**Kick-off memo: compact 61-key mechanical keyboard**

Office and home typists who work at a laptop want a full-feel keyboard that leaves desk space free and travels in a bag. We have nothing for them yet.

**Volume and cost:** 60,000 a year. Factory cost is to stay below 25 USD, for a shelf price of about 60.

**Goals and limits**
- ANSI layout, 61 keys in five rows on a 19.05 mm pitch, white with light-blue accent keys. Legends are a separate job.
- At most 120 mm front to back and 36 mm high, sloping towards the typist, because people will use it without a wrist rest. At most 450 g.
- Tactile keys with at least 3.5 mm of travel, 0.45 to 0.75 N, and a life of 20 million presses.
- A wide key pressed at one end with 2 N tilts by no more than 1.5 degrees.
- Under 10 N on any key, the surface that carries the keys sags less than 0.5 mm.
- 50 N on the middle of any cap does no lasting damage.
- Users change caps and switches without soldering. Allow an upward pull of 20 N on any switch, or 15 N on each stem of a wide cap.
- Lit keys, for dim rooms.
- Indoor desk use, with dust and crumbs. No sealing against liquids.

**Must fit**
- MX-pattern switches: 14 mm square openings in 1.5 mm material, its top face 5 mm above the circuit board.
- MX-pattern caps: cross stems of 4 x 1.2 mm. Wide caps have extra stems 23.8 mm apart, the space bar 100 mm.
- A detachable USB Type-C cable at the rear, with a plug body up to 12.35 x 6.5 mm. Supply 5 V, at most 500 mA with all lights on.

**Our means:** we assemble in house and run a toolroom and injection presses. Regular suppliers cover sheet metal, die casting, machining, extrusion, wire and spring forming, rubber, printed circuits, electronic components, fasteners, painting and printing.

# The design

**1. What fingers do to the keys**

The layout is 15 pitches by 5, or 285.75 x 95.25 mm. The brief gives four load cases:
- 50 N down on one cap.
- 20 N up on one switch, or 45 N on a wide cap with three stems.
- 10 N down, with less than 0.5 mm of sag.
- 2 N at the end of a wide cap. The widest short-span cap, 2.75 pitches, has its finger surface ending 22.7 mm from its switch.

**2. Electronics under the keys, not behind them**

With a border for walls, the keys need 106 mm front to back. A 15 mm strip behind them for inlet and controller would make 121 mm, over the 120 limit. So one board lies under all the keys, with the USB inlet hanging below its rear edge. Key lights sit on the board, each below a window at the rear of its switch. A 5 x 14 matrix reads the 61 keys over 19 lines.

**3. A 2-degree slope**

Switch sockets end 8.4 mm below the deck, as I call the top face that carries the switches: 5 to the board, 1.6 of board, 1.8 of socket. The front sockets come nearest the floor. With the deck's middle 14.3 mm above the desk they clear it by about 0.7 mm, and the highest cap edge stands at 32.5 mm. At 6 degrees the front would drop and the rear rise by about 3.2 mm each. Restoring the front clearance would bring the height to about 39 mm, over the limit of 36.

**4. A moulded deck that rests on the tray**

- *Steel plate.* After its openings, a 287 x 96 x 1.5 mm plate holds 22.1 cm³: 173 g in steel, 23 g in ABS. Steel would take the keyboard from about 405 g to 555 g.
- *Aluminium plate.* At 60 g it could meet the mass, but it needs punching, coating and separate standoffs. It loses on cost.
- *Flat ABS plate held front and rear.* Even if ten of the 5.05 mm webs share 10 N, it sags 10 x 96³ / (48 x 2300 x 14.2) = 5.6 mm.
- *Chosen: ABS plate with ribs.* Ribs 3.5 mm deep run between the key rows and bear on the board. Ribs in the tray meet the board's underside along the same lines, so a press goes almost straight down. The ribs, screw posts and board dowels come in the same shot.

The 2.42 mm dowels enter a 2.5 mm hole and a slot 133 mm apart. The board can then be 0.04 + 0.08 x 112/133 = 0.11 mm out at the end keys. A switch takes up 0.05 mm in the plate and 0.08 at its peg, 0.13 together. That leaves 0.02 mm for moulding and drilling errors, which must be added up before release.

**5. Fourteen screws placed for the pull**

Upward pulls reach the tray only through screws. The 4.6 mm posts fit in the 5.05 mm webs between switch openings. Three stand beside Backslash, Caps Lock and the space bar's switch, where wide keys leave long gaps. A rib along the right end ties the rows together. Each 2 x 8 screw reaches 4.6 mm into its post, in a 1.6 mm pilot hole.

**6. A shell in two mouldings, with no screws of its own for the rim**

In a one-piece tub, the 4.4 mm border would be solid, over twice the 2 mm floor and prone to sink, or hollowed from inside, which is an undercut all round. So the shell parts 7 mm above the desk. The rim is cored from below to a 2 mm top and a wall of 2.4 mm that thins downward. Sixteen inner ribs fork over a lip on the tray, and each has a lug reaching 2 mm under the plate. The plate's screws thus hold the rim too.

**7. Keeping wide keys level**

Five keys have stabilisers: four at 23.8 mm and one at 100 mm. A 1.6 mm wire turns in two housings, and its arms run in two sliders, so one slider draws the other down. Plays in throat (0.24), clip (0.08) and plate (0.05) add up to 0.37 mm. At 2 N the wire twists by another 0.07 mm. Over 23.8 mm that is 1.1 degrees. The same housing and slider serve all ten places. The space bar's set faces the rear.

**8. Caps that clear everything**

One-pitch caps are 18.2 mm square. Every cap leaves 0.85 mm to its neighbours, and that gap lets the light out. At full travel the front and rear caps clear the rim by more than 1.1 mm, and the skirts stop 0.5 mm above the switch flanges. Height and slope change from row to row, except that the front two rows share a profile. Fourteen moulds make fifteen kinds of cap, since one runs in both colours. Tab and Backslash share a shape, so one mould could serve both.

**9. A saddle for the USB inlet**

The rear opening is 13.2 x 7.2 mm. A saddle in the tray lies 0.12 mm under the inlet's shell, so a knock on the plug reaches the tray as well as the solder.

**10. Feet under the outer keys**

Six 8 x 20 mm feet reach 135.5 mm sideways and 43 mm to front and rear. Every key's middle lies inside that outline, so a press there cannot tip the keyboard.

**Making**
- Tray, rim, plate and caps: injection-moulded ABS. 60,000 sets a year repay the moulds. Walls stay near 1.3 to 2.4 mm, with draft along the pull. Tray and rim use a side core for the port, whose draft runs outward.
- Stabiliser housing: moulded nylon, for its snaps. Slider: moulded acetal, for low friction.
- Wires: hard-drawn stainless steel, bent on a wire former.
- Board: two-layer FR4, 1.6 mm, machine populated. Its lights, diodes and controller are not drawn.
- Feet: die-cut from 2 mm adhesive-backed EPDM.
- Bought: 61 tactile switches, 61 hot-swap sockets, the Type-C receptacle and 14 screws.

**Assembly**
1. Populate and test the board.
2. Snap the housings into the plate, turn it over, and add sliders and greased wires.
3. Lay on the rim, then the board on its dowels.
4. Back the board and press in the switches, which hold the three together.
5. Set this unit on the tray and drive the screws from below.
6. Add feet and caps. Test every key and light.

**Check against the brief**
- Layout and colours: met, 61 keys, 18 of them blue.
- Depth and height: met, 106 and 32.5 mm. Slope: met, 2 degrees.
- Mass: estimated at 405 g, to be weighed.
- Travel: met, 4 mm against at least 3.5. Force: 0.59 N by the switch's rating. Force and life are to be tested.
- Tilt of wide keys: not yet shown. The 1.1 degrees is for drawn sizes; the limit of 1.5 leaves 0.18 mm for tolerances, still to be summed. Caps of 1.25 to 1.75 pitches have no stabiliser, so their switches' own play must be measured.
- Sag: estimated at 0.23 mm, to be tested.
- 50 N press: to be tested. On the space bar I estimate 16 MPa in the tray's front lip, a margin of only 1.3 on what ABS bears for good, though 2.5 on its short-term yield. The space bar's ribs also meet its roof in sharp corners. These need fillets, which aren't in the model yet.
- Pull on switches and caps: to be tested. I estimate 35 MPa in the plate against a yield of about 40, with 1.3 mm of lift. This thin margin leaves out the notches at the openings' sharp corners, so the pull stays open: the plate needs rounded corners there, and wider ribs or more screws.
- Changing switches without soldering: met, by sockets.
- Switch and cap fits: met as drawn, with 14 mm openings in 1.5 mm, 5 mm above the board, and 4.1 x 1.17 mm sockets on 4 x 1.2 mm stems. Openings need about ±0.05 mm and the width of cap sockets ±0.02, closer than mouldings usually hold, so their steel must be tuned after first shots.
- Plug: met, with at least 0.35 mm all round.
- Dust and crumbs: to be tested. Nothing is sealed; caps and plate keep most dirt off the board.
- Lit keys: provided for, to be tested. The light shows only round the caps. Whether that suffices in dim rooms is to be asked of the buyer. Current: about 300 mA (1.5 W at 5 V), to be tested.
- Cost: not costed. The moulded plate, the rim without screws, the shared stabiliser parts and the shared cap mould serve it.
- Looks: the rim may show slight sink at its thickest corners and a flow line in its front wall. First shots will tell, and will also set the final height of the lugs.

design.py (build123d, millimetres) builds the pieces and their assembly, and ends with product, the parts list, where each made piece names the folder of its shop programs.

FILE: design.py
"""Compact 61-key mechanical keyboard, ANSI layout, with hot-swap switches and a backlight."""
from collections import Counter, namedtuple
from math import atan2, cos, degrees, radians, tan

from build123d import *


# The deck is the top face of the switch plate; heights are measured from it.
PITCH, TRAVEL = 19.05, 4
TILT, DECK_HEIGHT = 2, 14.3
DECK = Pos(0, 0, DECK_HEIGHT) * Rot(TILT, 0, 0)
DESK = Plane(DECK.inverse())
DRAFT, RIB_DRAFT, STEEP_DRAFT = 1, 0.6, 3

# Case: a tray, and on it the rim with the side wall; they meet at the crease of the underside
LENGTH, WIDTH, CORNER = 297, 106, 5
RIM_Z, RIM_W, RIM_CHAMFER, WELL_R, WALL_DRAFT = 6, 4.4, 1.4, 1, 4
CHAMFER_Z = RIM_Z - RIM_CHAMFER
FLOOR_T, UNDERCUT, BLEND = 2, 7, 3  # the bevelled underside
FLOOR_Z, CREASE_Z = 1.5, 7  # above the desk
RIM_T, WALL_T = 2, 2.4  # the wall thins from its top downward
LIP_INSET, LIP_T, LIP_H, LIP_PLAY = 2.5, 1.1, 1.8, 0.2
RIM_RIB_T, RIM_RIB_PITCH, SIDE_RIBS, END_RIBS = 1.3, 45, 6, 2
LUG_L, LUG_H, LUG_ROOM, BOARD_ROOM_INSET = 2, 3, 3, 4.7
BOSS_D, SEAT_T, HEAD_ROOM_D, SCREW_HOLE_D = 7.4, 1.8, 4.8, 2.6
SCREW_D, SCREW_L, SCREW_PITCH, HEAD_D, HEAD_H = 2, 8, 0.9, 4, 1.6
RIB_T, CROSS_RIB_Z, EDGE_SEAT = 1.2, -9, 1.4
ALLEYS = [PITCH * (k - 1.5) for k in range(4)]  # ribs lie between the rows
CROSS_RIBS = [PITCH * k for k in (-6.5, -4, -1.5, 0.5, 2.5, 5.5)]
FRONT_SEATS = [PITCH * k for k in (-6.25, -3.75)] + CROSS_RIBS[2:]  # clear of the front row's diodes
GAP_Y = 2.6  # screws and dowels stand beside a key, so far behind its middle
SCREW_GAPS = {2: (-6.5, -1.5, 2.5, 5.5), 1: (7.25,), 0: (-6, -2.75, 1.25, 4.25), -2: (-6.25, -3.75, -1.25, 2.5, 6.25)}  # in pitches
SCREWS = [(PITCH * k, PITCH * row + GAP_Y) for row, gaps in SCREW_GAPS.items() for k in gaps]
PORT_W, PORT_H, PORT_R = 13.2, 7.2, 1  # clears a USB Type-C plug body of 12.35 x 6.5
SADDLE_W, SADDLE_H = 9.4, 3.5  # cradles the receptacle's shell
GATE_W, GATE_H = 8, 2
SPRUE, SPRUE_LAND_D = (CROSS_RIBS[3], 43, -14.5), 6  # under a rib, where the floor lies lowest along the pull
FOOT_W, FOOT_L, FOOT_T, FOOT_R = 8, 20, 2, 2
FEET = [(x, y) for y in (-33, 33) for x in (-131.5, 0, 131.5)]  # clear of the screws' pockets

# Switch plate
PLATE_L, PLATE_W = 287, 96  # the rim's ribs centre it for the screws, with room at the rear for the gate's stub
PLATE_T, OPENING = 1.5, 14  # MX plate standard
POST_D, PILOT_D, RIB_L, EDGE_RIB_Y, END_RIB_X = 4.6, 1.6, 279, 46.3, 140.3
DOWELS = [(PITCH * k, PITCH + GAP_Y) for k in (1, -6)]  # in a round hole near the board's middle, and in a slot
DOWEL_HOLE_D, DOWEL_SLOT_L, DOWEL_PLAY, DOWEL_L, STUD_D = 2.5, 4, 0.08, 2.4, 3.2

# Circuit board
BOARD_L, BOARD_FRONT, BOARD_REAR, BOARD_T, BOARD_R = 284, -47, 48, 1.6, 2
BOARD_TOP = -5  # MX standard
BOARD_Z = BOARD_TOP - BOARD_T
PEG_HOLE_D, PIN_HOLE_D, PINS = 4, 3, [(3.81, -2.54), (-2.54, -5.08)]  # MX footprint
TABS, TAB_SIZE, LED_Y = [(7.09, -2.54), (-5.84, -5.08)], 2.5, 4.9  # socket pads and LED

# USB Type-C receptacle
SHELL_W, SHELL_H, SHELL_L, SHELL_T = 8.94, 3.26, 7.35, 0.3
MOUTH_W, MOUTH_H, MOUTH_DEPTH, TONGUE_W, TONGUE_T = 8.34, 2.56, 6.2, 6.69, 0.7  # Type-C standard
STAKE_X, STAKE_L, STAKE_ROWS = (SHELL_W - SHELL_T) / 2, 0.95, [(-2.6, 1.4), (-6.78, 1.7)]  # each row's place from the mouth, and its slots' length
PORT_X, PORT_Y, PORT_Z = -9.2, 48.2, BOARD_Z - SHELL_H / 2  # the middle of its mouth

# Switch, MX standard
SWITCH_W, FLANGE_W, FLANGE_T, SWITCH_H, STEM_H = 13.9, 15.6, 1, 6.6, 3.6
CROSS_L, CROSS_W, LEAD_IN = 4, 1.2, 0.3  # MX stem
POLE_D, POLE_L = 1.9, 4.6
STEM_W, STEM_D, SHOULDER_W, SHOULDER_Z, STEM_FOOT, STEM_PLAY = 7.1, 5.8, 8.5, 5.6, 1, 0.1
PIN_W, PIN_T, PIN_L, PIN_GRIP = 1, 0.4, 3.3, 0.04

# Keycaps
SKIRT_Z, CAP_GAP, CAP_WALL, CAP_R, CAP_EDGE = 5.5, 0.85, 1.3, 1, 0.4
TOP_INSET, TOP_DEPTH, TOP_SHIFT, TOP_R = 3.1, 13.8, 1.6, 1.5
DISH, CROWN = 0.6, 0.5
PROFILES = [(10.9, 2), (9.2, -3), (8.8, -6), (8.6, -9), (8.6, -9)]  # height and slope of each row, from the rear
BAR_L, BAR_W, BAR_H, BAR_Y = 5, 1.2, 0.4, -5
STEM_BOSS_D, STEM_BOSS_Z = 5.6, SWITCH_H - SKIRT_Z  # MX mount
SOCKET_L, SOCKET_W, SOCKET_DEPTH = 4.1, 1.17, 3.7  # MX mount: 4.1 +0.05 by 1.17 +-0.02
SOCKET_MOUTH, SOCKET_FLARE, SOCKET_TAPER = 0.8, 0.06, 0.2
CAP_RIB_T, CAP_RIB_Z, SPACE_RIB_Z, SPACE_RIB_PITCH = 1.05, 5.5, 3, 26

# Stabilisers; the stems' spans and the sizes of the housings' cut-outs are the MX standard's
SHORT_SPAN, LONG_SPAN = 23.8, 100
CUTOUT_W, CUTOUT_FRONT, CUTOUT_REAR, NOTCH_W, NOTCH_L = 6.75, -6.75, 5.55, 3, 1.2
HOUSING_W, HOUSING_D, HOUSING_TOP, HOUSING_BOTTOM, HEEL_Z = 6.6, 7.4, 5.6, -4.85, -1
SLIDER_W, SLIDER_D, SLIDER_BOTTOM, SLIDER_PLAY = 4.3, 5.6, -0.8, 0.3
WINDOW_W, TOE, STOP_Z, OVERTRAVEL = 2.2, 0.9, 1.2, 0.3
LATCH_T, LATCH_L, BARB, HOOK_PLAY, BRIDGE_T, LEDGE_W, LEDGE_T = 0.8, 1.6, 0.6, 0.05, 1, 0.65, 0.9
WIRE_D, WIRE_BEND, WIRE_ARM, CLIP_PLAY, THROAT_PLAY = 1.6, 1.6, 11, 0.08, 0.2
CLIP_L, CLIP_LIPS = 3.8, (150, 230)  # the jaws' length, and the angles of their lips round the wire
PIVOT_Y, PIVOT_Z, THROAT_Z, NOSE_Y = -8.6, -3.2, 1.2, -9.6
ARM_ANGLE = degrees(atan2(THROAT_Z - PIVOT_Z, -PIVOT_Y))
ARM_SWING = ARM_ANGLE - degrees(atan2(THROAT_Z - TRAVEL - PIVOT_Z, -PIVOT_Y))
THROAT_LEAN = ARM_ANGLE - ARM_SWING / 2  # the throat's lips face each other across the arm at mid stroke

WHITE, BLUE = "#f1f0ef plastic", "#9fd2e6 plastic"
CAPS = {  # width in key pitches, mould, colour
    "Number keycap": (1, "number_keycap", WHITE), "Blue number keycap": (1, "number_keycap", BLUE),
    "Backspace keycap": (2, "backspace_keycap", BLUE), "Upper keycap": (1, "upper_keycap", WHITE),
    "Tab keycap": (1.5, "tab_keycap", BLUE), "Backslash keycap": (1.5, "tab_keycap", WHITE),
    "Home keycap": (1, "home_keycap", WHITE), "Homing keycap": (1, "homing_keycap", WHITE),
    "Caps keycap": (1.75, "caps_keycap", BLUE), "Enter keycap": (2.25, "enter_keycap", BLUE),
    "Lower keycap": (1, "lower_keycap", WHITE), "Left Shift keycap": (2.25, "left_shift_keycap", BLUE),
    "Right Shift keycap": (2.75, "right_shift_keycap", BLUE), "Modifier keycap": (1.25, "modifier_keycap", BLUE),
    "Space keycap": (6.25, "space_keycap", WHITE)}
LAYOUT = [  # runs of keys with the same cap, from the rear left
    [("Blue number", "Esc"), ("Number", "1 2 3 4"), ("Blue number", "5 6 7 8"), ("Number", "9 0 Minus Equals"), ("Backspace", "Backspace")],
    [("Tab", "Tab"), ("Upper", "Q W E R T Y U I O P LeftBracket RightBracket"), ("Backslash", "Backslash")],
    [("Caps", "Caps"), ("Home", "A S D"), ("Homing", "F"), ("Home", "G H"), ("Homing", "J"), ("Home", "K L Semicolon Quote"), ("Enter", "Enter")],
    [("Left Shift", "LeftShift"), ("Lower", "Z X C V B N M Comma Period Slash"), ("Right Shift", "RightShift")],
    [("Modifier", "LeftCtrl Win LeftAlt"), ("Space", "Space"), ("Modifier", "RightAlt Fn Menu RightCtrl")]]
Key = namedtuple("Key", "name cap copy row units x y")


def stem_span(units):
    return 0 if units < 2 else SHORT_SPAN if units < 3 else LONG_SPAN


def lay_out():
    count = Counter()
    for row, runs in enumerate(LAYOUT):
        left = -7.5
        for cap, name in [(f"{kind} keycap", name) for kind, names in runs for name in names.split()]:
            units = CAPS[cap][0]
            count[cap] += 1
            yield Key(f"key {name}", cap, f"{cap}-{count[cap]}", row, units, (left + units / 2) * PITCH, (2 - row) * PITCH)
            left += units


KEYS = list(lay_out())
WIDE_KEYS = [k for k in KEYS if stem_span(k.units)]
CENTRES = [(k.x, k.y) for k in KEYS]


def stabiliser(key):
    """The middle of a wide key's stabiliser; the space bar's wire faces the rear."""
    return Pos(key.x, key.y) * Rot(0, 0, 180 * (stem_span(key.units) == LONG_SPAN))


STEMS = [stabiliser(k) * Pos(side * stem_span(k.units) / 2, 0) for k in WIDE_KEYS for side in (-1, 1)]


def cross(plane, length, width):
    with BuildSketch(plane) as sketch:
        Rectangle(length, width)
        Rectangle(width, length)
    return sketch.sketch


def stem_cross():
    """The MX cross of a stem or slider: the cap's socket grips its flanks and leaves its tips free."""
    with BuildPart(mode=Mode.PRIVATE) as mount:
        extrude(cross(Plane.XY.offset(SWITCH_H), CROSS_L, CROSS_W), STEM_H)
        chamfer(mount.edges().group_by(Axis.Z)[-1], LEAD_IN)
    return mount.part


def cap_top(row):
    height, slope = PROFILES[row]
    return Plane(Pos(0, TOP_SHIFT, height) * Rot(slope, 0, 0))


def cap_body(row, units, inset=0):
    """The tapered, dished form of a cap, or the form that lies so far inside it."""
    width, depth, top = units * PITCH - CAP_GAP, PITCH - CAP_GAP, cap_top(row)
    top_width, crowned = width - 2 * TOP_INSET, stem_span(units) == LONG_SPAN
    with BuildPart() as body:
        with BuildSketch():
            RectangleRounded(width - 2 * inset, depth - 2 * inset, CAP_R - inset / 3)
        with BuildSketch(top.offset(0.2 + CROWN * crowned)):
            RectangleRounded(top_width - 2 * inset, TOP_DEPTH - 2 * inset, TOP_R - inset / 2)
        loft()
        chord, rise = (TOP_DEPTH, CROWN) if crowned else (top_width, -DISH)
        across = top.y_dir if crowned else top.x_dir
        with BuildSketch(Plane(top.offset(-inset).origin, across, across.cross(top.z_dir))):
            with BuildLine():
                arc = ThreePointArc((-0.7 * chord, -rise), (0, rise), (0.7 * chord, -rise))
                Polyline(arc @ 1, (0.7 * chord, 5), (-0.7 * chord, 5), arc @ 0)
            make_face()
        extrude(amount=width, both=True, mode=Mode.SUBTRACT)
    return body.part


def make_keycap(name):
    row, units = next((k.row, k.units) for k in KEYS if k.cap == name)
    span, height = stem_span(units), PROFILES[row][0]
    stems = [(x, 0, STEM_BOSS_Z) for x in sorted({-span / 2, 0, span / 2})]
    with BuildPart() as mounts:  # bosses with cross sockets, and ribs in wide caps
        with BuildSketch(*[Plane(stem) for stem in stems]):
            Circle(STEM_BOSS_D / 2)
        extrude(amount=height, taper=-DRAFT)
        if span:
            with BuildSketch(Plane.XY.offset(CAP_RIB_Z)):
                Rectangle(units * PITCH, CAP_RIB_T)
            extrude(amount=height - CAP_RIB_Z + 1, taper=-RIB_DRAFT)
        if span == LONG_SPAN:
            with BuildSketch(Plane.XY.offset(SPACE_RIB_Z)):
                with GridLocations(SPACE_RIB_PITCH, 0, 4, 1):
                    Rectangle(CAP_RIB_T, PITCH)
            extrude(amount=height, taper=-RIB_DRAFT)
        for stem in stems:  # the socket flares at its mouth, is straight where it grips, and narrows only beyond the stem's tip
            socket = lambda depth, grow=0: cross(Plane(stem).offset(depth), SOCKET_L + grow, SOCKET_W + grow)
            extrude(socket(0), SOCKET_DEPTH, mode=Mode.SUBTRACT)
            loft([socket(0, SOCKET_FLARE), socket(SOCKET_MOUTH)], mode=Mode.SUBTRACT)
            loft([socket(SOCKET_DEPTH), socket(height, -SOCKET_TAPER)], mode=Mode.SUBTRACT)
    with BuildPart() as hollow:
        add(cap_body(row, units, CAP_WALL))
        fillet(hollow.faces().sort_by(Axis.Z)[-1].edges(), CAP_EDGE)
        add(mounts.part, mode=Mode.SUBTRACT)
    with BuildPart() as cap:
        add(cap_body(row, units))
        fillet(cap.faces().sort_by(Axis.Z)[-1].edges(), CAP_EDGE)
        add(hollow.part, mode=Mode.SUBTRACT)
        if name == "Homing keycap":
            with BuildSketch(cap_top(row).offset(-DISH - 0.2)):
                with Locations((0, BAR_Y)):
                    SlotOverall(BAR_L, BAR_W)
            extrude(amount=BAR_H + 0.2, taper=20)
    return cap.part


def make_switch_plate():
    under = Plane.XY.offset(-PLATE_T)
    with BuildPart() as plate:
        with BuildSketch():
            RectangleRounded(PLATE_L, PLATE_W, WELL_R)
        extrude(amount=-PLATE_T)
        with BuildSketch(under):  # ribs and posts bear on the board, clear of the stabiliser wires, the inlet's stakes and the rim's lugs
            with Locations(*[(END_RIB_X, y) for y in (-EDGE_RIB_Y, *ALLEYS, EDGE_RIB_Y)]):
                Rectangle(RIB_L, rib := RIB_T + 0.1, align=(Align.MAX, Align.CENTER))
            for key in WIDE_KEYS:
                with Locations(stabiliser(key) * Pos(0, PIVOT_Y)):
                    Rectangle(stem_span(key.units) + 2 * CUTOUT_W, 5, mode=Mode.SUBTRACT)
            with Locations((PORT_X, EDGE_RIB_Y)):
                Rectangle(PORT_W, 5, mode=Mode.SUBTRACT)
            with GridLocations(RIM_RIB_PITCH, 2 * EDGE_RIB_Y, SIDE_RIBS, 2):
                Rectangle(LUG_ROOM, 5, mode=Mode.SUBTRACT)
            with Locations(*SCREWS):
                Circle(POST_D / 2)
            with Locations(*DOWELS):
                Circle(STUD_D / 2)
        extrude(amount=BOARD_TOP + PLATE_T, taper=RIB_DRAFT)
        with BuildSketch(under):  # an end rib leads the pull on the wide caps at the right to the screws
            with Locations((END_RIB_X, 0)):
                Rectangle(rib, 2 * EDGE_RIB_Y + rib)
        extrude(amount=BOARD_TOP + PLATE_T, taper=RIB_DRAFT)
        with Locations(*[(x, y, BOARD_TOP) for x, y in DOWELS]):  # dowels set the board to the switch openings
            Cylinder((DOWEL_HOLE_D - DOWEL_PLAY) / 2, DOWEL_L, align=(Align.CENTER, Align.CENTER, Align.MAX))
        chamfer(plate.edges().group_by(Axis.Z)[0], 2 * LEAD_IN)
        with BuildSketch():
            with Locations(*CENTRES):
                Rectangle(OPENING, OPENING)
            with Locations(*[stem * Pos(0, (CUTOUT_FRONT + CUTOUT_REAR) / 2) for stem in STEMS]):
                Rectangle(CUTOUT_W, CUTOUT_REAR - CUTOUT_FRONT)
            with Locations(*[stem * Pos(0, CUTOUT_FRONT) for stem in STEMS]):  # room for the wire's arm
                Rectangle(NOTCH_W, 2 * NOTCH_L)
        extrude(amount=BOARD_TOP, mode=Mode.SUBTRACT)
        with Locations(*[Pos(x, y, BOARD_TOP) * Rot(180, 0, 0) for x, y in SCREWS]):
            CounterSinkHole(PILOT_D / 2, PILOT_D / 2 + LEAD_IN, SCREW_L)
    return plate.part


def level(z):
    """The plane so far above the desk."""
    return Plane((0, 0, (z - DECK_HEIGHT) / cos(radians(TILT))), DESK.x_dir, DESK.z_dir)


def outline(inset):
    """Length, width and corner radius of a line that runs round the well, so far inside the case's edge."""
    return LENGTH - 2 * inset, WIDTH - 2 * inset, RIM_W + WELL_R - inset


def case_body(inset=0):
    """The case's form below the rim's chamfer, or the form that lies so far inside it; its floor is level with the desk."""
    lean = (DECK_HEIGHT + CHAMFER_Z - CREASE_Z) * tan(radians(WALL_DRAFT))
    with BuildPart() as body:
        for plane, step in [(level(FLOOR_Z + inset), UNDERCUT + inset / 2), (level(CREASE_Z + inset / 2), lean + inset), (Plane.XY.offset(CHAMFER_Z), inset)]:
            with BuildSketch(plane):
                RectangleRounded(LENGTH - 2 * step, WIDTH - 2 * step, CORNER - inset)
        loft(ruled=True)
        fillet([e for e in body.edges() if e.bounding_box().max.Z < CHAMFER_Z - 1 and abs((e % 0.5).Z) < 0.1], BLEND - inset)
    return body.part


def well():
    """The rim's opening, which narrows down to the lugs under the plate."""
    with BuildPart() as room:
        with BuildSketch(Plane.XY.offset(RIM_Z)):
            RectangleRounded(*outline(RIM_W))
        extrude(amount=-RIM_Z - PLATE_T, taper=STEEP_DRAFT)
    return room.part


def tray_lip(play=0):
    """The lip round the tray's edge, which stands inside the side wall, or the room for it."""
    with BuildPart() as ring:
        with BuildSketch(level(CREASE_Z)):
            RectangleRounded(*outline(LIP_INSET - play))
            RectangleRounded(*outline(LIP_INSET + LIP_T + play), mode=Mode.SUBTRACT)
        extrude(amount=LIP_H + play, taper=STEEP_DRAFT)
    return ring.part


def port():
    """The opening for the Type-C plug's body, which widens outward."""
    with BuildPart() as opening:
        with BuildSketch(Plane((PORT_X, PORT_Y, PORT_Z), (1, 0, 0), (0, 1, 0))):
            RectangleRounded(PORT_W, PORT_H, PORT_R)
        extrude(amount=40, taper=-DRAFT)
    return opening.part


def make_rim():
    outside, inside, groove, opening = case_body(), well(), tray_lip(LIP_PLAY), port()
    with BuildPart() as ribs:  # each has a lug that the screwed plate holds down, and a fork over the tray's lip
        with BuildSketch(Plane.XY.offset(RIM_Z - RIM_T)):
            with GridLocations(RIM_RIB_PITCH, 0, SIDE_RIBS, 1):
                Rectangle(RIM_RIB_T, WIDTH - 2 * WALL_T + RIM_RIB_T)
            with GridLocations(0, RIM_RIB_PITCH, 1, END_RIBS):
                Rectangle(LENGTH - 2 * WALL_T + RIM_RIB_T, RIM_RIB_T)
            Rectangle(PLATE_L - 2 * LUG_L, PLATE_W - 2 * LUG_L, mode=Mode.SUBTRACT)
        extrude(amount=-DECK_HEIGHT, taper=RIB_DRAFT)
        with BuildSketch(Plane.XY.offset(-PLATE_T - LUG_H)):
            RectangleRounded(*outline(BOARD_ROOM_INSET))
        extrude(amount=-DECK_HEIGHT, taper=-DRAFT, mode=Mode.SUBTRACT)
        add(groove, mode=Mode.SUBTRACT)
    with BuildPart() as rim:
        add(outside)
        extrude(rim.faces().sort_by(Axis.Z)[-1], RIM_CHAMFER, taper=45)
        with BuildSketch(Plane.XY.offset(CHAMFER_Z)):  # a land for the gate, above the port
            with Locations((PORT_X, WIDTH / 2)):
                Rectangle(PORT_W, RIM_CHAMFER, align=(Align.CENTER, Align.MAX))
        extrude(amount=-GATE_H - 0.4, taper=RIB_DRAFT)
        with BuildSketch(Plane.XY.offset(RIM_Z - RIM_T)):  # cored out from below
            RectangleRounded(*outline(WALL_T))
        extrude(amount=-DECK_HEIGHT, taper=-RIB_DRAFT, mode=Mode.SUBTRACT)
        add(ribs.part)
        split(bisect_by=level(CREASE_Z))
        add([inside, opening], mode=Mode.SUBTRACT)
    return rim.part

def make_case():
    outside, inside, mid_wall, edge, opening = case_body(), case_body(FLOOR_T), case_body(FLOOR_T / 2), tray_lip(), port()
    with BuildPart() as ribs:
        with BuildSketch(Plane.XY.offset(BOARD_Z)):
            with Locations(*[(x, -WIDTH / 2) for x in FRONT_SEATS], *[(x, WIDTH / 2) for x in CROSS_RIBS]):  # wall ribs carry the board's front and rear edges
                Rectangle(RIB_T, WIDTH)
            with Locations((0, (BOARD_FRONT + BOARD_REAR) / 2)):
                Rectangle(LENGTH, BOARD_REAR - BOARD_FRONT - 2 * EDGE_SEAT, mode=Mode.SUBTRACT)
            with Locations(*SCREWS):
                Circle(BOSS_D / 2)
            with Locations(*[(0, y) for y in ALLEYS]):
                Rectangle(LENGTH, RIB_T)
            with Locations((PORT_X, PORT_Y - RIB_T)):  # the saddle takes a push on the plug, and shuts the port behind the receptacle's mouth
                Rectangle(PORT_W + 2 * RIB_T, RIM_W, align=(Align.CENTER, Align.MIN))
            RectangleRounded(*outline(LIP_INSET + LIP_T / 2), mode=Mode.INTERSECT)
        extrude(amount=-DECK_HEIGHT, taper=-RIB_DRAFT)
        with BuildSketch(Plane.XY.offset(CROSS_RIB_Z)):
            with Locations(*[(x, ALLEYS[0]) for x in CROSS_RIBS]):
                Rectangle(RIB_T, WIDTH, align=(Align.CENTER, Align.MIN))
            RectangleRounded(*outline(LIP_INSET + LIP_T / 2), mode=Mode.INTERSECT)
        extrude(amount=-DECK_HEIGHT, taper=-RIB_DRAFT)
        add(mid_wall, mode=Mode.INTERSECT)
    with BuildPart() as case:
        add(outside)
        split(bisect_by=level(CREASE_Z), keep=Keep.BOTTOM)
        with Locations(SPRUE):  # a land for the sprue
            Cylinder(SPRUE_LAND_D / 2, FLOOR_T / 2, align=(Align.CENTER, Align.CENTER, Align.MIN))
        add(inside, mode=Mode.SUBTRACT)
        add(edge)
        add(ribs.part)
        with BuildSketch(Plane.XY.offset(BOARD_Z - SEAT_T)):
            with Locations(*SCREWS):
                Circle(HEAD_ROOM_D / 2)
        extrude(amount=-DECK_HEIGHT, taper=-DRAFT, mode=Mode.SUBTRACT)
        with Locations(*[(x, y, BOARD_Z) for x, y in SCREWS]):
            Hole(SCREW_HOLE_D / 2, SEAT_T + 1)
        with BuildSketch(DESK.offset(FOOT_T)):
            with Locations(*FEET):
                RectangleRounded(FOOT_W + 0.4, FOOT_L + 0.4, FOOT_R + 0.2)
        extrude(amount=-FOOT_T, taper=-10, mode=Mode.SUBTRACT)
        add(opening, mode=Mode.SUBTRACT)
        with BuildSketch(Plane((PORT_X, PORT_Y, PORT_Z), (1, 0, 0), (0, -1, 0))):  # the receptacle drops into the saddle
            SlotOverall(SADDLE_W, SADDLE_H)
            Rectangle(SADDLE_W, SADDLE_H, align=(Align.CENTER, Align.MIN))
        extrude(amount=2 * RIB_T, mode=Mode.SUBTRACT)
    return case.part


def make_foot():
    with BuildPart() as foot:
        with BuildSketch():
            RectangleRounded(FOOT_W, FOOT_L, FOOT_R)
        extrude(amount=FOOT_T)
    return foot.part


def make_board():
    with BuildPart() as board:
        with BuildSketch():
            with Locations((0, (BOARD_FRONT + BOARD_REAR) / 2)):
                RectangleRounded(BOARD_L, BOARD_REAR - BOARD_FRONT, BOARD_R)
            with Locations(*CENTRES):
                Circle(PEG_HOLE_D / 2, mode=Mode.SUBTRACT)
                with Locations(*PINS):
                    Circle(PIN_HOLE_D / 2, mode=Mode.SUBTRACT)
            with Locations(*SCREWS):
                Circle(SCREW_HOLE_D / 2, mode=Mode.SUBTRACT)
            with Locations(DOWELS[0]):
                Circle(DOWEL_HOLE_D / 2, mode=Mode.SUBTRACT)
            with Locations(DOWELS[1]):
                SlotOverall(DOWEL_SLOT_L, DOWEL_HOLE_D, mode=Mode.SUBTRACT)
            for y, length in STAKE_ROWS:
                with Locations(*[(PORT_X + side * STAKE_X, PORT_Y + y) for side in (-1, 1)]):
                    SlotOverall(length, 2 * SHELL_T, rotation=90, mode=Mode.SUBTRACT)
        extrude(amount=BOARD_T)
    return board.part


def make_stabiliser_housing():
    half, hook = HOUSING_D / 2, -PLATE_T - HOOK_PLAY
    front, rear = CUTOUT_FRONT + 0.05, CUTOUT_REAR - 0.05
    with BuildPart() as housing:
        with BuildSketch(Plane.YZ):  # the nose tucks under the plate up to the heel; the latch at the rear snaps under it
            Polygon((NOSE_Y, HOUSING_BOTTOM), (half, HOUSING_BOTTOM), (half, hook), (rear - LATCH_T, hook),
                    (rear - 0.6, hook - LATCH_L), (rear - 0.1, hook - LATCH_L), (rear + BARB, hook - 0.3), (rear + BARB, hook), (rear, hook),
                    (rear, HOUSING_TOP), (-half, HOUSING_TOP), (-half, 1), (front, HEEL_Z), (front, hook), (NOSE_Y, hook), align=None)
            with Locations((half, HOUSING_TOP - BRIDGE_T)):  # a round-ended slit frees the latch's arm, which is squeezed above the plate to release it
                RectangleRounded(slit := rear - LATCH_T - half, HOUSING_TOP - HOUSING_BOTTOM, 0.45 * slit, align=(Align.MIN, Align.MAX), mode=Mode.SUBTRACT)
            with Locations((PIVOT_Y, PIVOT_Z)):  # wire clip: between plate and board, its jaws can't open far enough to let go
                Circle((WIRE_D + CLIP_PLAY) / 2, mode=Mode.SUBTRACT)
                Rectangle(CLIP_L, 1, align=(Align.MIN, Align.CENTER), mode=Mode.SUBTRACT)
                Polygon((0, 0), *[Vector(CLIP_L, 0).rotate(Axis.Z, angle) for angle in CLIP_LIPS], align=None, mode=Mode.SUBTRACT)
            with Locations((0, SWITCH_H - TRAVEL - 0.3)):  # room for the cap's boss
                RectangleRounded(4, TRAVEL, 0.6, align=(Align.CENTER, Align.MIN), mode=Mode.SUBTRACT)
        extrude(amount=HOUSING_W / 2, both=True)
        with BuildSketch():  # ledges that rest on the plate
            Rectangle(HOUSING_W + 2 * LEDGE_W, HOUSING_D - 1)
        extrude(amount=LEDGE_T)
        add(housing_core(), mode=Mode.SUBTRACT)
    return housing.part


def housing_core():
    """The room for the slider's toes, the slot that the wire's arm swings in, and the slider's guide; all widen downward."""
    with BuildPart(mode=Mode.PRIVATE) as core:
        with BuildSketch(Plane.XY.offset(HOUSING_TOP)):
            Rectangle(SLIDER_W + SLIDER_PLAY, SLIDER_D / 2 + TOE + SLIDER_PLAY, align=(Align.CENTER, Align.MAX))
            Rectangle(2 * WIRE_BEND, 1 - NOSE_Y, align=(Align.CENTER, Align.MAX))
        extrude(amount=-30, taper=-RIB_DRAFT)
        split(bisect_by=Plane.XY.offset(STOP_Z), keep=Keep.BOTTOM)
        with BuildSketch(Plane.XY.offset(HOUSING_TOP)):
            Rectangle(SLIDER_W + SLIDER_PLAY, SLIDER_D + SLIDER_PLAY)
        extrude(amount=-30, taper=-RIB_DRAFT)
    return core.part


def make_stabiliser_slider():
    half, flare = SLIDER_D / 2, tan(radians(ARM_ANGLE + 3))
    lip = Vector(0, (WIRE_D + THROAT_PLAY) / 2 / cos(radians(ARM_SWING / 2))).rotate(Axis.Z, THROAT_LEAN)
    with BuildPart() as slider:
        with BuildSketch(Plane.XY.offset(SLIDER_BOTTOM)):
            RectangleRounded(SLIDER_W, SLIDER_D, 0.4)
        extrude(amount=SWITCH_H - SLIDER_BOTTOM)
        with Locations((0, 0, SLIDER_BOTTOM)):  # toes, which stop under the housing's front wall when the cap is pulled off
            Box(SLIDER_W, half + TOE, STOP_Z - OVERTRAVEL - SLIDER_BOTTOM, align=(Align.CENTER, Align.MAX, Align.MIN))
        add(stem_cross())
        with BuildSketch(Plane.YZ.shift_origin((0, 0, THROAT_Z))):  # the arm rocks in the throat of a flared window
            Polygon((-half - TOE, -3), (-0.6, -3), (-0.6, -lip.Y - (0.6 - lip.X) * flare), -lip, (half, -lip.Y - 0.05),
                    (half, lip.Y + (half - lip.X) * flare), lip, (-half - TOE, lip.Y + 0.07), align=None)
            with Locations((0, 3.8)):
                Rectangle(SLIDER_D, 1.2)
        extrude(amount=WINDOW_W / 2, both=True, mode=Mode.SUBTRACT)
    return slider.part


def make_wire(span):
    with BuildPart() as wire:
        with BuildLine():
            FilletPolyline((-span / 2, WIRE_ARM), (-span / 2, 0), (span / 2, 0), (span / 2, WIRE_ARM), radius=WIRE_BEND)
        with BuildSketch(Plane((-span / 2, WIRE_ARM, 0), z_dir=(0, 1, 0))):
            Circle(WIRE_D / 2)
        sweep()
    return wire.part


def stem_section(foot, play=0):
    with BuildSketch(Plane.XZ) as section:
        with Locations((0, foot)):
            Rectangle(SHOULDER_W + play, SHOULDER_Z - foot, align=(Align.CENTER, Align.MIN))
            Rectangle(STEM_W + play, SWITCH_H - foot, align=(Align.CENTER, Align.MIN))
    return section.sketch


def make_switch_housing():
    """Bought: the fixed part of an MX switch, with its peg, pins, plate latches and LED window."""
    with BuildPart() as switch:
        Box(SWITCH_W, SWITCH_W, -BOARD_TOP, align=(Align.CENTER, Align.CENTER, Align.MAX))
        Box(FLANGE_W, FLANGE_W, FLANGE_T, align=(Align.CENTER, Align.CENTER, Align.MIN))
        with BuildSketch(Plane.XY.offset(FLANGE_T)):
            Rectangle(SWITCH_W, SWITCH_W)
        extrude(amount=SWITCH_H - FLANGE_T, taper=17)
        with BuildSketch(Plane.YZ):
            Polygon((6.9, -4), (7.35, -PLATE_T), (-7.35, -PLATE_T), (-6.9, -4), align=None)
        extrude(amount=1.8, both=True)
        with BuildSketch(Plane.XY.offset(BOARD_TOP)):
            Circle(PEG_HOLE_D / 2 - 0.08)
            with Locations(*PINS):
                Rectangle(PIN_W, PIN_T)
        extrude(amount=-PIN_L)
        chamfer(switch.edges().filter_by(GeomType.CIRCLE).sort_by(Axis.Z)[0], 2 * LEAD_IN)
        Cylinder((POLE_D + STEM_PLAY) / 2, PIN_L - BOARD_TOP - 0.5, align=(Align.CENTER, Align.CENTER, Align.MAX), mode=Mode.SUBTRACT)
        extrude(stem_section(STEM_FOOT - TRAVEL, STEM_PLAY), (STEM_D + STEM_PLAY) / 2, both=True, mode=Mode.SUBTRACT)
        with Locations((0, LED_Y)):
            Box(4.4, 2.2, 2 * SWITCH_H, mode=Mode.SUBTRACT)
    return switch.part


def make_switch_stem():
    """Bought: the moving part of the switch; its shoulders stop under the roof, its foot on the floor, and its pole runs in the base."""
    with BuildPart() as stem:
        extrude(stem_section(STEM_FOOT), STEM_D / 2, both=True)
        with Locations((0, 0, STEM_FOOT)):
            Cylinder(POLE_D / 2, POLE_L, align=(Align.CENTER, Align.CENTER, Align.MAX))
        add(stem_cross())
    return stem.part


def make_socket():
    """Bought: a hot-swap socket, with two solder tabs and two contacts that grip the switch's pins."""
    with BuildPart() as socket:
        with BuildSketch():
            Polygon((-4.7, -6.9), (3.6, -6.9), (6, -4.5), (6, -0.7), (0, -0.7), (0, -3.2), (-4.7, -3.2), align=None)
            Circle(PEG_HOLE_D / 2 + 0.4, mode=Mode.SUBTRACT)
        extrude(amount=-1.8)
        with Locations(*TABS):
            Box(TAB_SIZE, 1.7, 0.3, align=(Align.CENTER, Align.CENTER, Align.MAX))
        with Locations(*PINS):
            Cylinder(PIN_HOLE_D / 2 - 0.05, 1.2, align=(Align.CENTER, Align.CENTER, Align.MIN))
            Box(PIN_W - PIN_GRIP / 2, PIN_T - PIN_GRIP, 4, mode=Mode.SUBTRACT)
    return socket.part


def make_receptacle():
    """Bought: a Type-C receptacle, whose four shell stakes are soldered into slots and end inside the board, below the switches."""
    mouth = Plane((0, 0, 0), (1, 0, 0), (0, -1, 0))
    with BuildPart() as receptacle:
        with BuildSketch(mouth):
            SlotOverall(SHELL_W, SHELL_H)
        extrude(amount=SHELL_L)
        for y, length in STAKE_ROWS:
            with Locations(*[(side * STAKE_X, y) for side in (-1, 1)]):
                Box(SHELL_T, length - 2 * SHELL_T, SHELL_H / 2 + STAKE_L, align=(Align.CENTER, Align.CENTER, Align.MIN))
        with BuildSketch(mouth):
            SlotOverall(MOUTH_W, MOUTH_H)
            Rectangle(TONGUE_W, TONGUE_T, mode=Mode.SUBTRACT)
        extrude(amount=MOUTH_DEPTH, mode=Mode.SUBTRACT)
    return receptacle.part


def make_screw():
    """Bought: a pan-head thread-forming screw for plastics, with a blunt end and a cross recess."""
    with BuildPart() as screw:
        Cylinder(SCREW_D / 2, SCREW_L, align=(Align.CENTER, Align.CENTER, Align.MAX))
        chamfer(screw.edges().sort_by(Axis.Z)[0], LEAD_IN)
        Cylinder(HEAD_D / 2, HEAD_H, align=(Align.CENTER, Align.CENTER, Align.MIN))
        fillet(screw.edges().sort_by(Axis.Z)[-1], HEAD_H / 2)
        extrude(cross(Plane.XY.offset(HEAD_H), SCREW_D, SCREW_D / 4), -1, mode=Mode.SUBTRACT)
    return screw.part


def wire_place(key):
    return DECK * stabiliser(key) * Pos(0, PIVOT_Y, PIVOT_Z) * Rot(ARM_ANGLE, 0, 0)


def keycaps(name):
    cap = make_keycap(name)
    return [DECK * Pos(k.x, k.y, SKIRT_Z) * cap for k in KEYS if k.cap == name]


if __name__ == "__main__":
    switch, stem, socket, screw, foot = make_switch_housing(), make_switch_stem(), make_socket(), make_screw(), make_foot()
    housing, slider, short_wire = make_stabiliser_housing(), make_stabiliser_slider(), make_wire(SHORT_SPAN)
    assembly = Compound(children=[
        DECK * make_case(),  # Case
        DECK * make_rim(),  # Rim
        DECK * make_switch_plate(),  # Switch plate
        DECK * Pos(0, 0, BOARD_Z) * make_board(),  # Circuit board
        DECK * Pos(PORT_X, PORT_Y, PORT_Z) * make_receptacle(),  # USB receptacle
        *[DECK * Pos(x, y, BOARD_Z) * socket for x, y in CENTRES],  # Hot swap socket
        *[DECK * Pos(x, y) * switch for x, y in CENTRES],  # Key switch
        *[DECK * Pos(x, y) * stem for x, y in CENTRES],  # Switch stem
        *[DECK * place * housing for place in STEMS],  # Stabiliser housing
        *[DECK * place * slider for place in STEMS],  # Stabiliser slider
        *[wire_place(k) * short_wire for k in WIDE_KEYS[:-1]],  # Short stabiliser wire
        wire_place(WIDE_KEYS[-1]) * make_wire(LONG_SPAN),  # Long stabiliser wire
        *[DECK * Pos(x, y, BOARD_Z - SEAT_T) * Rot(180, 0, 0) * screw for x, y in SCREWS],  # Screw
        *[Pos(x, y) * foot for x, y in FEET],  # Foot
        *keycaps("Number keycap"),  # Number keycap
        *keycaps("Blue number keycap"),  # Blue number keycap
        *keycaps("Backspace keycap"),  # Backspace keycap
        *keycaps("Upper keycap"),  # Upper keycap
        *keycaps("Tab keycap"),  # Tab keycap
        *keycaps("Backslash keycap"),  # Backslash keycap
        *keycaps("Home keycap"),  # Home keycap
        *keycaps("Homing keycap"),  # Homing keycap
        *keycaps("Caps keycap"),  # Caps keycap
        *keycaps("Enter keycap"),  # Enter keycap
        *keycaps("Lower keycap"),  # Lower keycap
        *keycaps("Left Shift keycap"),  # Left Shift keycap
        *keycaps("Right Shift keycap"),  # Right Shift keycap
        *keycaps("Modifier keycap"),  # Modifier keycap
        *keycaps("Space keycap"),  # Space keycap
    ])

    UP = Plane(DECK).z_dir
    SWITCH = "MX tactile key switch with clear housing and return spring, 0.59 N, 4 mm travel, closes at 2 mm, 12 V 10 mA"
    NUMBERED = list(enumerate(KEYS, 1))
    WIRES = [f"Short stabiliser wire-{n}" for n in range(1, 5)] + ["Long stabiliser wire-1"]
    STABILISED = [(k, wire, (2 * n + 1, 2 * n + 2)) for n, (k, wire) in enumerate(zip(WIDE_KEYS, WIRES))]
    copies = lambda name, count: [f"{name}-{n}" for n in range(1, count + 1)]
    sliders = lambda key: [f"Stabiliser slider-{n}" for k, _, pair in STABILISED if k is key for n in pair]
    on_deck = lambda place: (DECK * place).position
    stroke = lambda name, seconds: [{"move": {f"key {name}": depth}, "seconds": seconds} for depth in (TRAVEL, 0)]

    product = {
        "name": "Compact 61-key mechanical keyboard",
        "yearly": 60000,
        "pieces": {
            "Case": {"folder": "case", "material": "ABS", "finish": WHITE},
            "Rim": {"folder": "rim", "material": "ABS", "finish": WHITE},
            "Switch plate": {"folder": "switch_plate", "material": "ABS", "finish": "black plastic"},
            "Circuit board": {"folder": "board", "material": "FR4", "finish": "black plastic"},
            "Stabiliser housing": {"folder": "stabiliser_housing", "material": "PA6", "finish": "black plastic"},
            "Stabiliser slider": {"folder": "stabiliser_slider", "material": "acetal (POM)", "finish": "white plastic"},
            "Short stabiliser wire": {"folder": "short_wire", "material": "stainless steel 304", "finish": "stainless steel"},
            "Long stabiliser wire": {"folder": "long_wire", "material": "stainless steel 304", "finish": "stainless steel"},
            "Foot": {"folder": "foot", "material": "rubber EPDM", "finish": "grey rubber"},
            **{name: {"folder": folder, "material": "ABS", "finish": colour} for name, (_, folder, colour) in CAPS.items()},
            "Key switch": {"bought": SWITCH, "material": "PC", "finish": "clear", "grams": 1.3},
            "Switch stem": {"bought": SWITCH, "material": "acetal (POM)", "finish": "brown plastic", "grams": 0.3},
            "Hot swap socket": {"bought": "MX hot-swap socket, two contacts, 12 V 10 mA", "material": "PA6", "finish": "black plastic", "grams": 0.15},
            "USB receptacle": {"bought": "USB Type-C receptacle GCT USB4105, 16 pins, shell stakes 0.95 long, 48 V 5 A", "material": "stainless steel 304", "finish": "nickel", "grams": 0.8},
            "Screw": {"bought": "pan-head thread-forming screw for plastics 2 x 8, blunt end", "material": "cold-heading steel C10C", "finish": "zinc steel", "grams": 0.3,  # case-hardened
                      "threads": [{"male": True, "d": SCREW_D, "pitch": -SCREW_PITCH, "from": [0, 0, 0], "to": [0, 0, -SCREW_L]}]}},
        "bodies": {"frame": ["Case-1"],
                   **{k.name: [k.copy, f"Switch stem-{n}", *sliders(k)] for n, k in NUMBERED},
                   **{f"{k.name} wire": [wire] for k, wire, _ in STABILISED}},
        "joins": [["USB receptacle-1", "Circuit board-1", "solder"],
                  *[[f"Hot swap socket-{n}", "Circuit board-1", "solder"] for n, _ in NUMBERED],
                  *[[f"Key switch-{n}", "Switch plate-1", "snap"] for n, _ in NUMBERED],
                  *[[f"Key switch-{n}", f"Hot swap socket-{n}", "press"] for n, _ in NUMBERED],  # sprung contacts grip the pins
                  *[[k.copy, mount, "press"] for n, k in NUMBERED for mount in (f"Switch stem-{n}", *sliders(k))],
                  *[[copy, "Switch plate-1", "snap"] for copy in copies("Stabiliser housing", len(STEMS))],
                  *[[wire, f"Stabiliser housing-{n}", "snap"] for _, wire, pair in STABILISED for n in pair],  # once past the lips, the wire turns freely in the clip
                  *[[copy, "Case-1", "glue"] for copy in copies("Foot", len(FEET))]],  # self-adhesive
        "joints": [*[{"name": k.name, "type": "slide", "on": "frame", "moves": k.name, "at": on_deck(Pos(k.x, k.y, SWITCH_H)), "axis": -UP, "range": [0, TRAVEL]} for k in KEYS],
                   *[{"name": f"{k.name} wire", "type": "hinge", "on": "frame", "moves": f"{k.name} wire", "at": wire_place(k).position, "axis": -Plane(wire_place(k)).x_dir, "range": [0, ARM_SWING]} for k in WIDE_KEYS]],
        "stops": [{"joint": k.name, "at": end, "between": [f"Switch stem-{n}", f"Key switch-{n}"]} for n, k in NUMBERED for end in (0, TRAVEL)],
        "loops": [{"between": [f"{k.name} wire", k.name], "type": "slot", "at": on_deck(STEMS[pair[0] - 1] * Pos(0, 0, THROAT_Z)),
                   "axis": Plane(wire_place(k)).x_dir, "along": Plane(wire_place(k)).y_dir} for k, _, pair in STABILISED],
        "order": [
            {"put": ["Case-1"]},
            {"group": "board", "steps": [{"put": ["Circuit board-1"]}, {"put": ["USB receptacle-1", *copies("Hot swap socket", len(KEYS))], "from": -UP, "travel": 10}]},
            {"group": "deck", "steps": [  # the dowels bring the board in line and the switches hold it there, before any screw is driven
                {"put": ["Switch plate-1"]},
                *[{"put": [f"Stabiliser housing-{n}" for n in pair], "from": Plane(DECK * stabiliser(k) * Rot(-50, 0, 0)).z_dir, "travel": 20,
                   "turn": {"at": on_deck(stabiliser(k) * Pos(0, CUTOUT_FRONT, HEEL_Z)), "axis": Plane(wire_place(k)).x_dir, "angle": 40}} for k, _, pair in STABILISED],
                {"put": copies("Stabiliser slider", len(STEMS)), "from": -UP, "travel": 20},
                *[{"put": [wire], "from": -Plane(wire_place(k)).y_dir, "travel": 20} for k, wire, _ in STABILISED],
                {"put": ["Rim-1"], "from": -UP, "travel": 30},
                {"put": ["@board"], "from": -UP, "travel": 20},
                {"put": copies("Key switch", len(KEYS)) + copies("Switch stem", len(KEYS)), "from": UP, "travel": 25}]},
            {"put": ["@deck"], "from": UP, "travel": 30},
            {"put": copies("Screw", len(SCREWS)), "from": -UP, "travel": 20},
            {"put": copies("Foot", len(FEET)), "from": [0, 0, -1], "travel": 10},
            {"put": [k.copy for k in KEYS], "from": UP, "travel": 20}],
        "show": [{"light": True, "seconds": 0.6}, *stroke("LeftShift", 0.4), *[step for name in "TYPE" for step in stroke(name, 0.25)],
                 *stroke("Space", 0.5), *stroke("Backspace", 0.35), *stroke("Enter", 0.45)],
        "spec": {"size": [LENGTH, WIDTH, 32.8], "grams": 390, "volts": 5, "watts": 1.5,
                 "loads": [{"on": cap, "newtons": 50, "way": -UP} for cap in ("Home keycap-4", "Space keycap-1")]}}  # a finger's full force
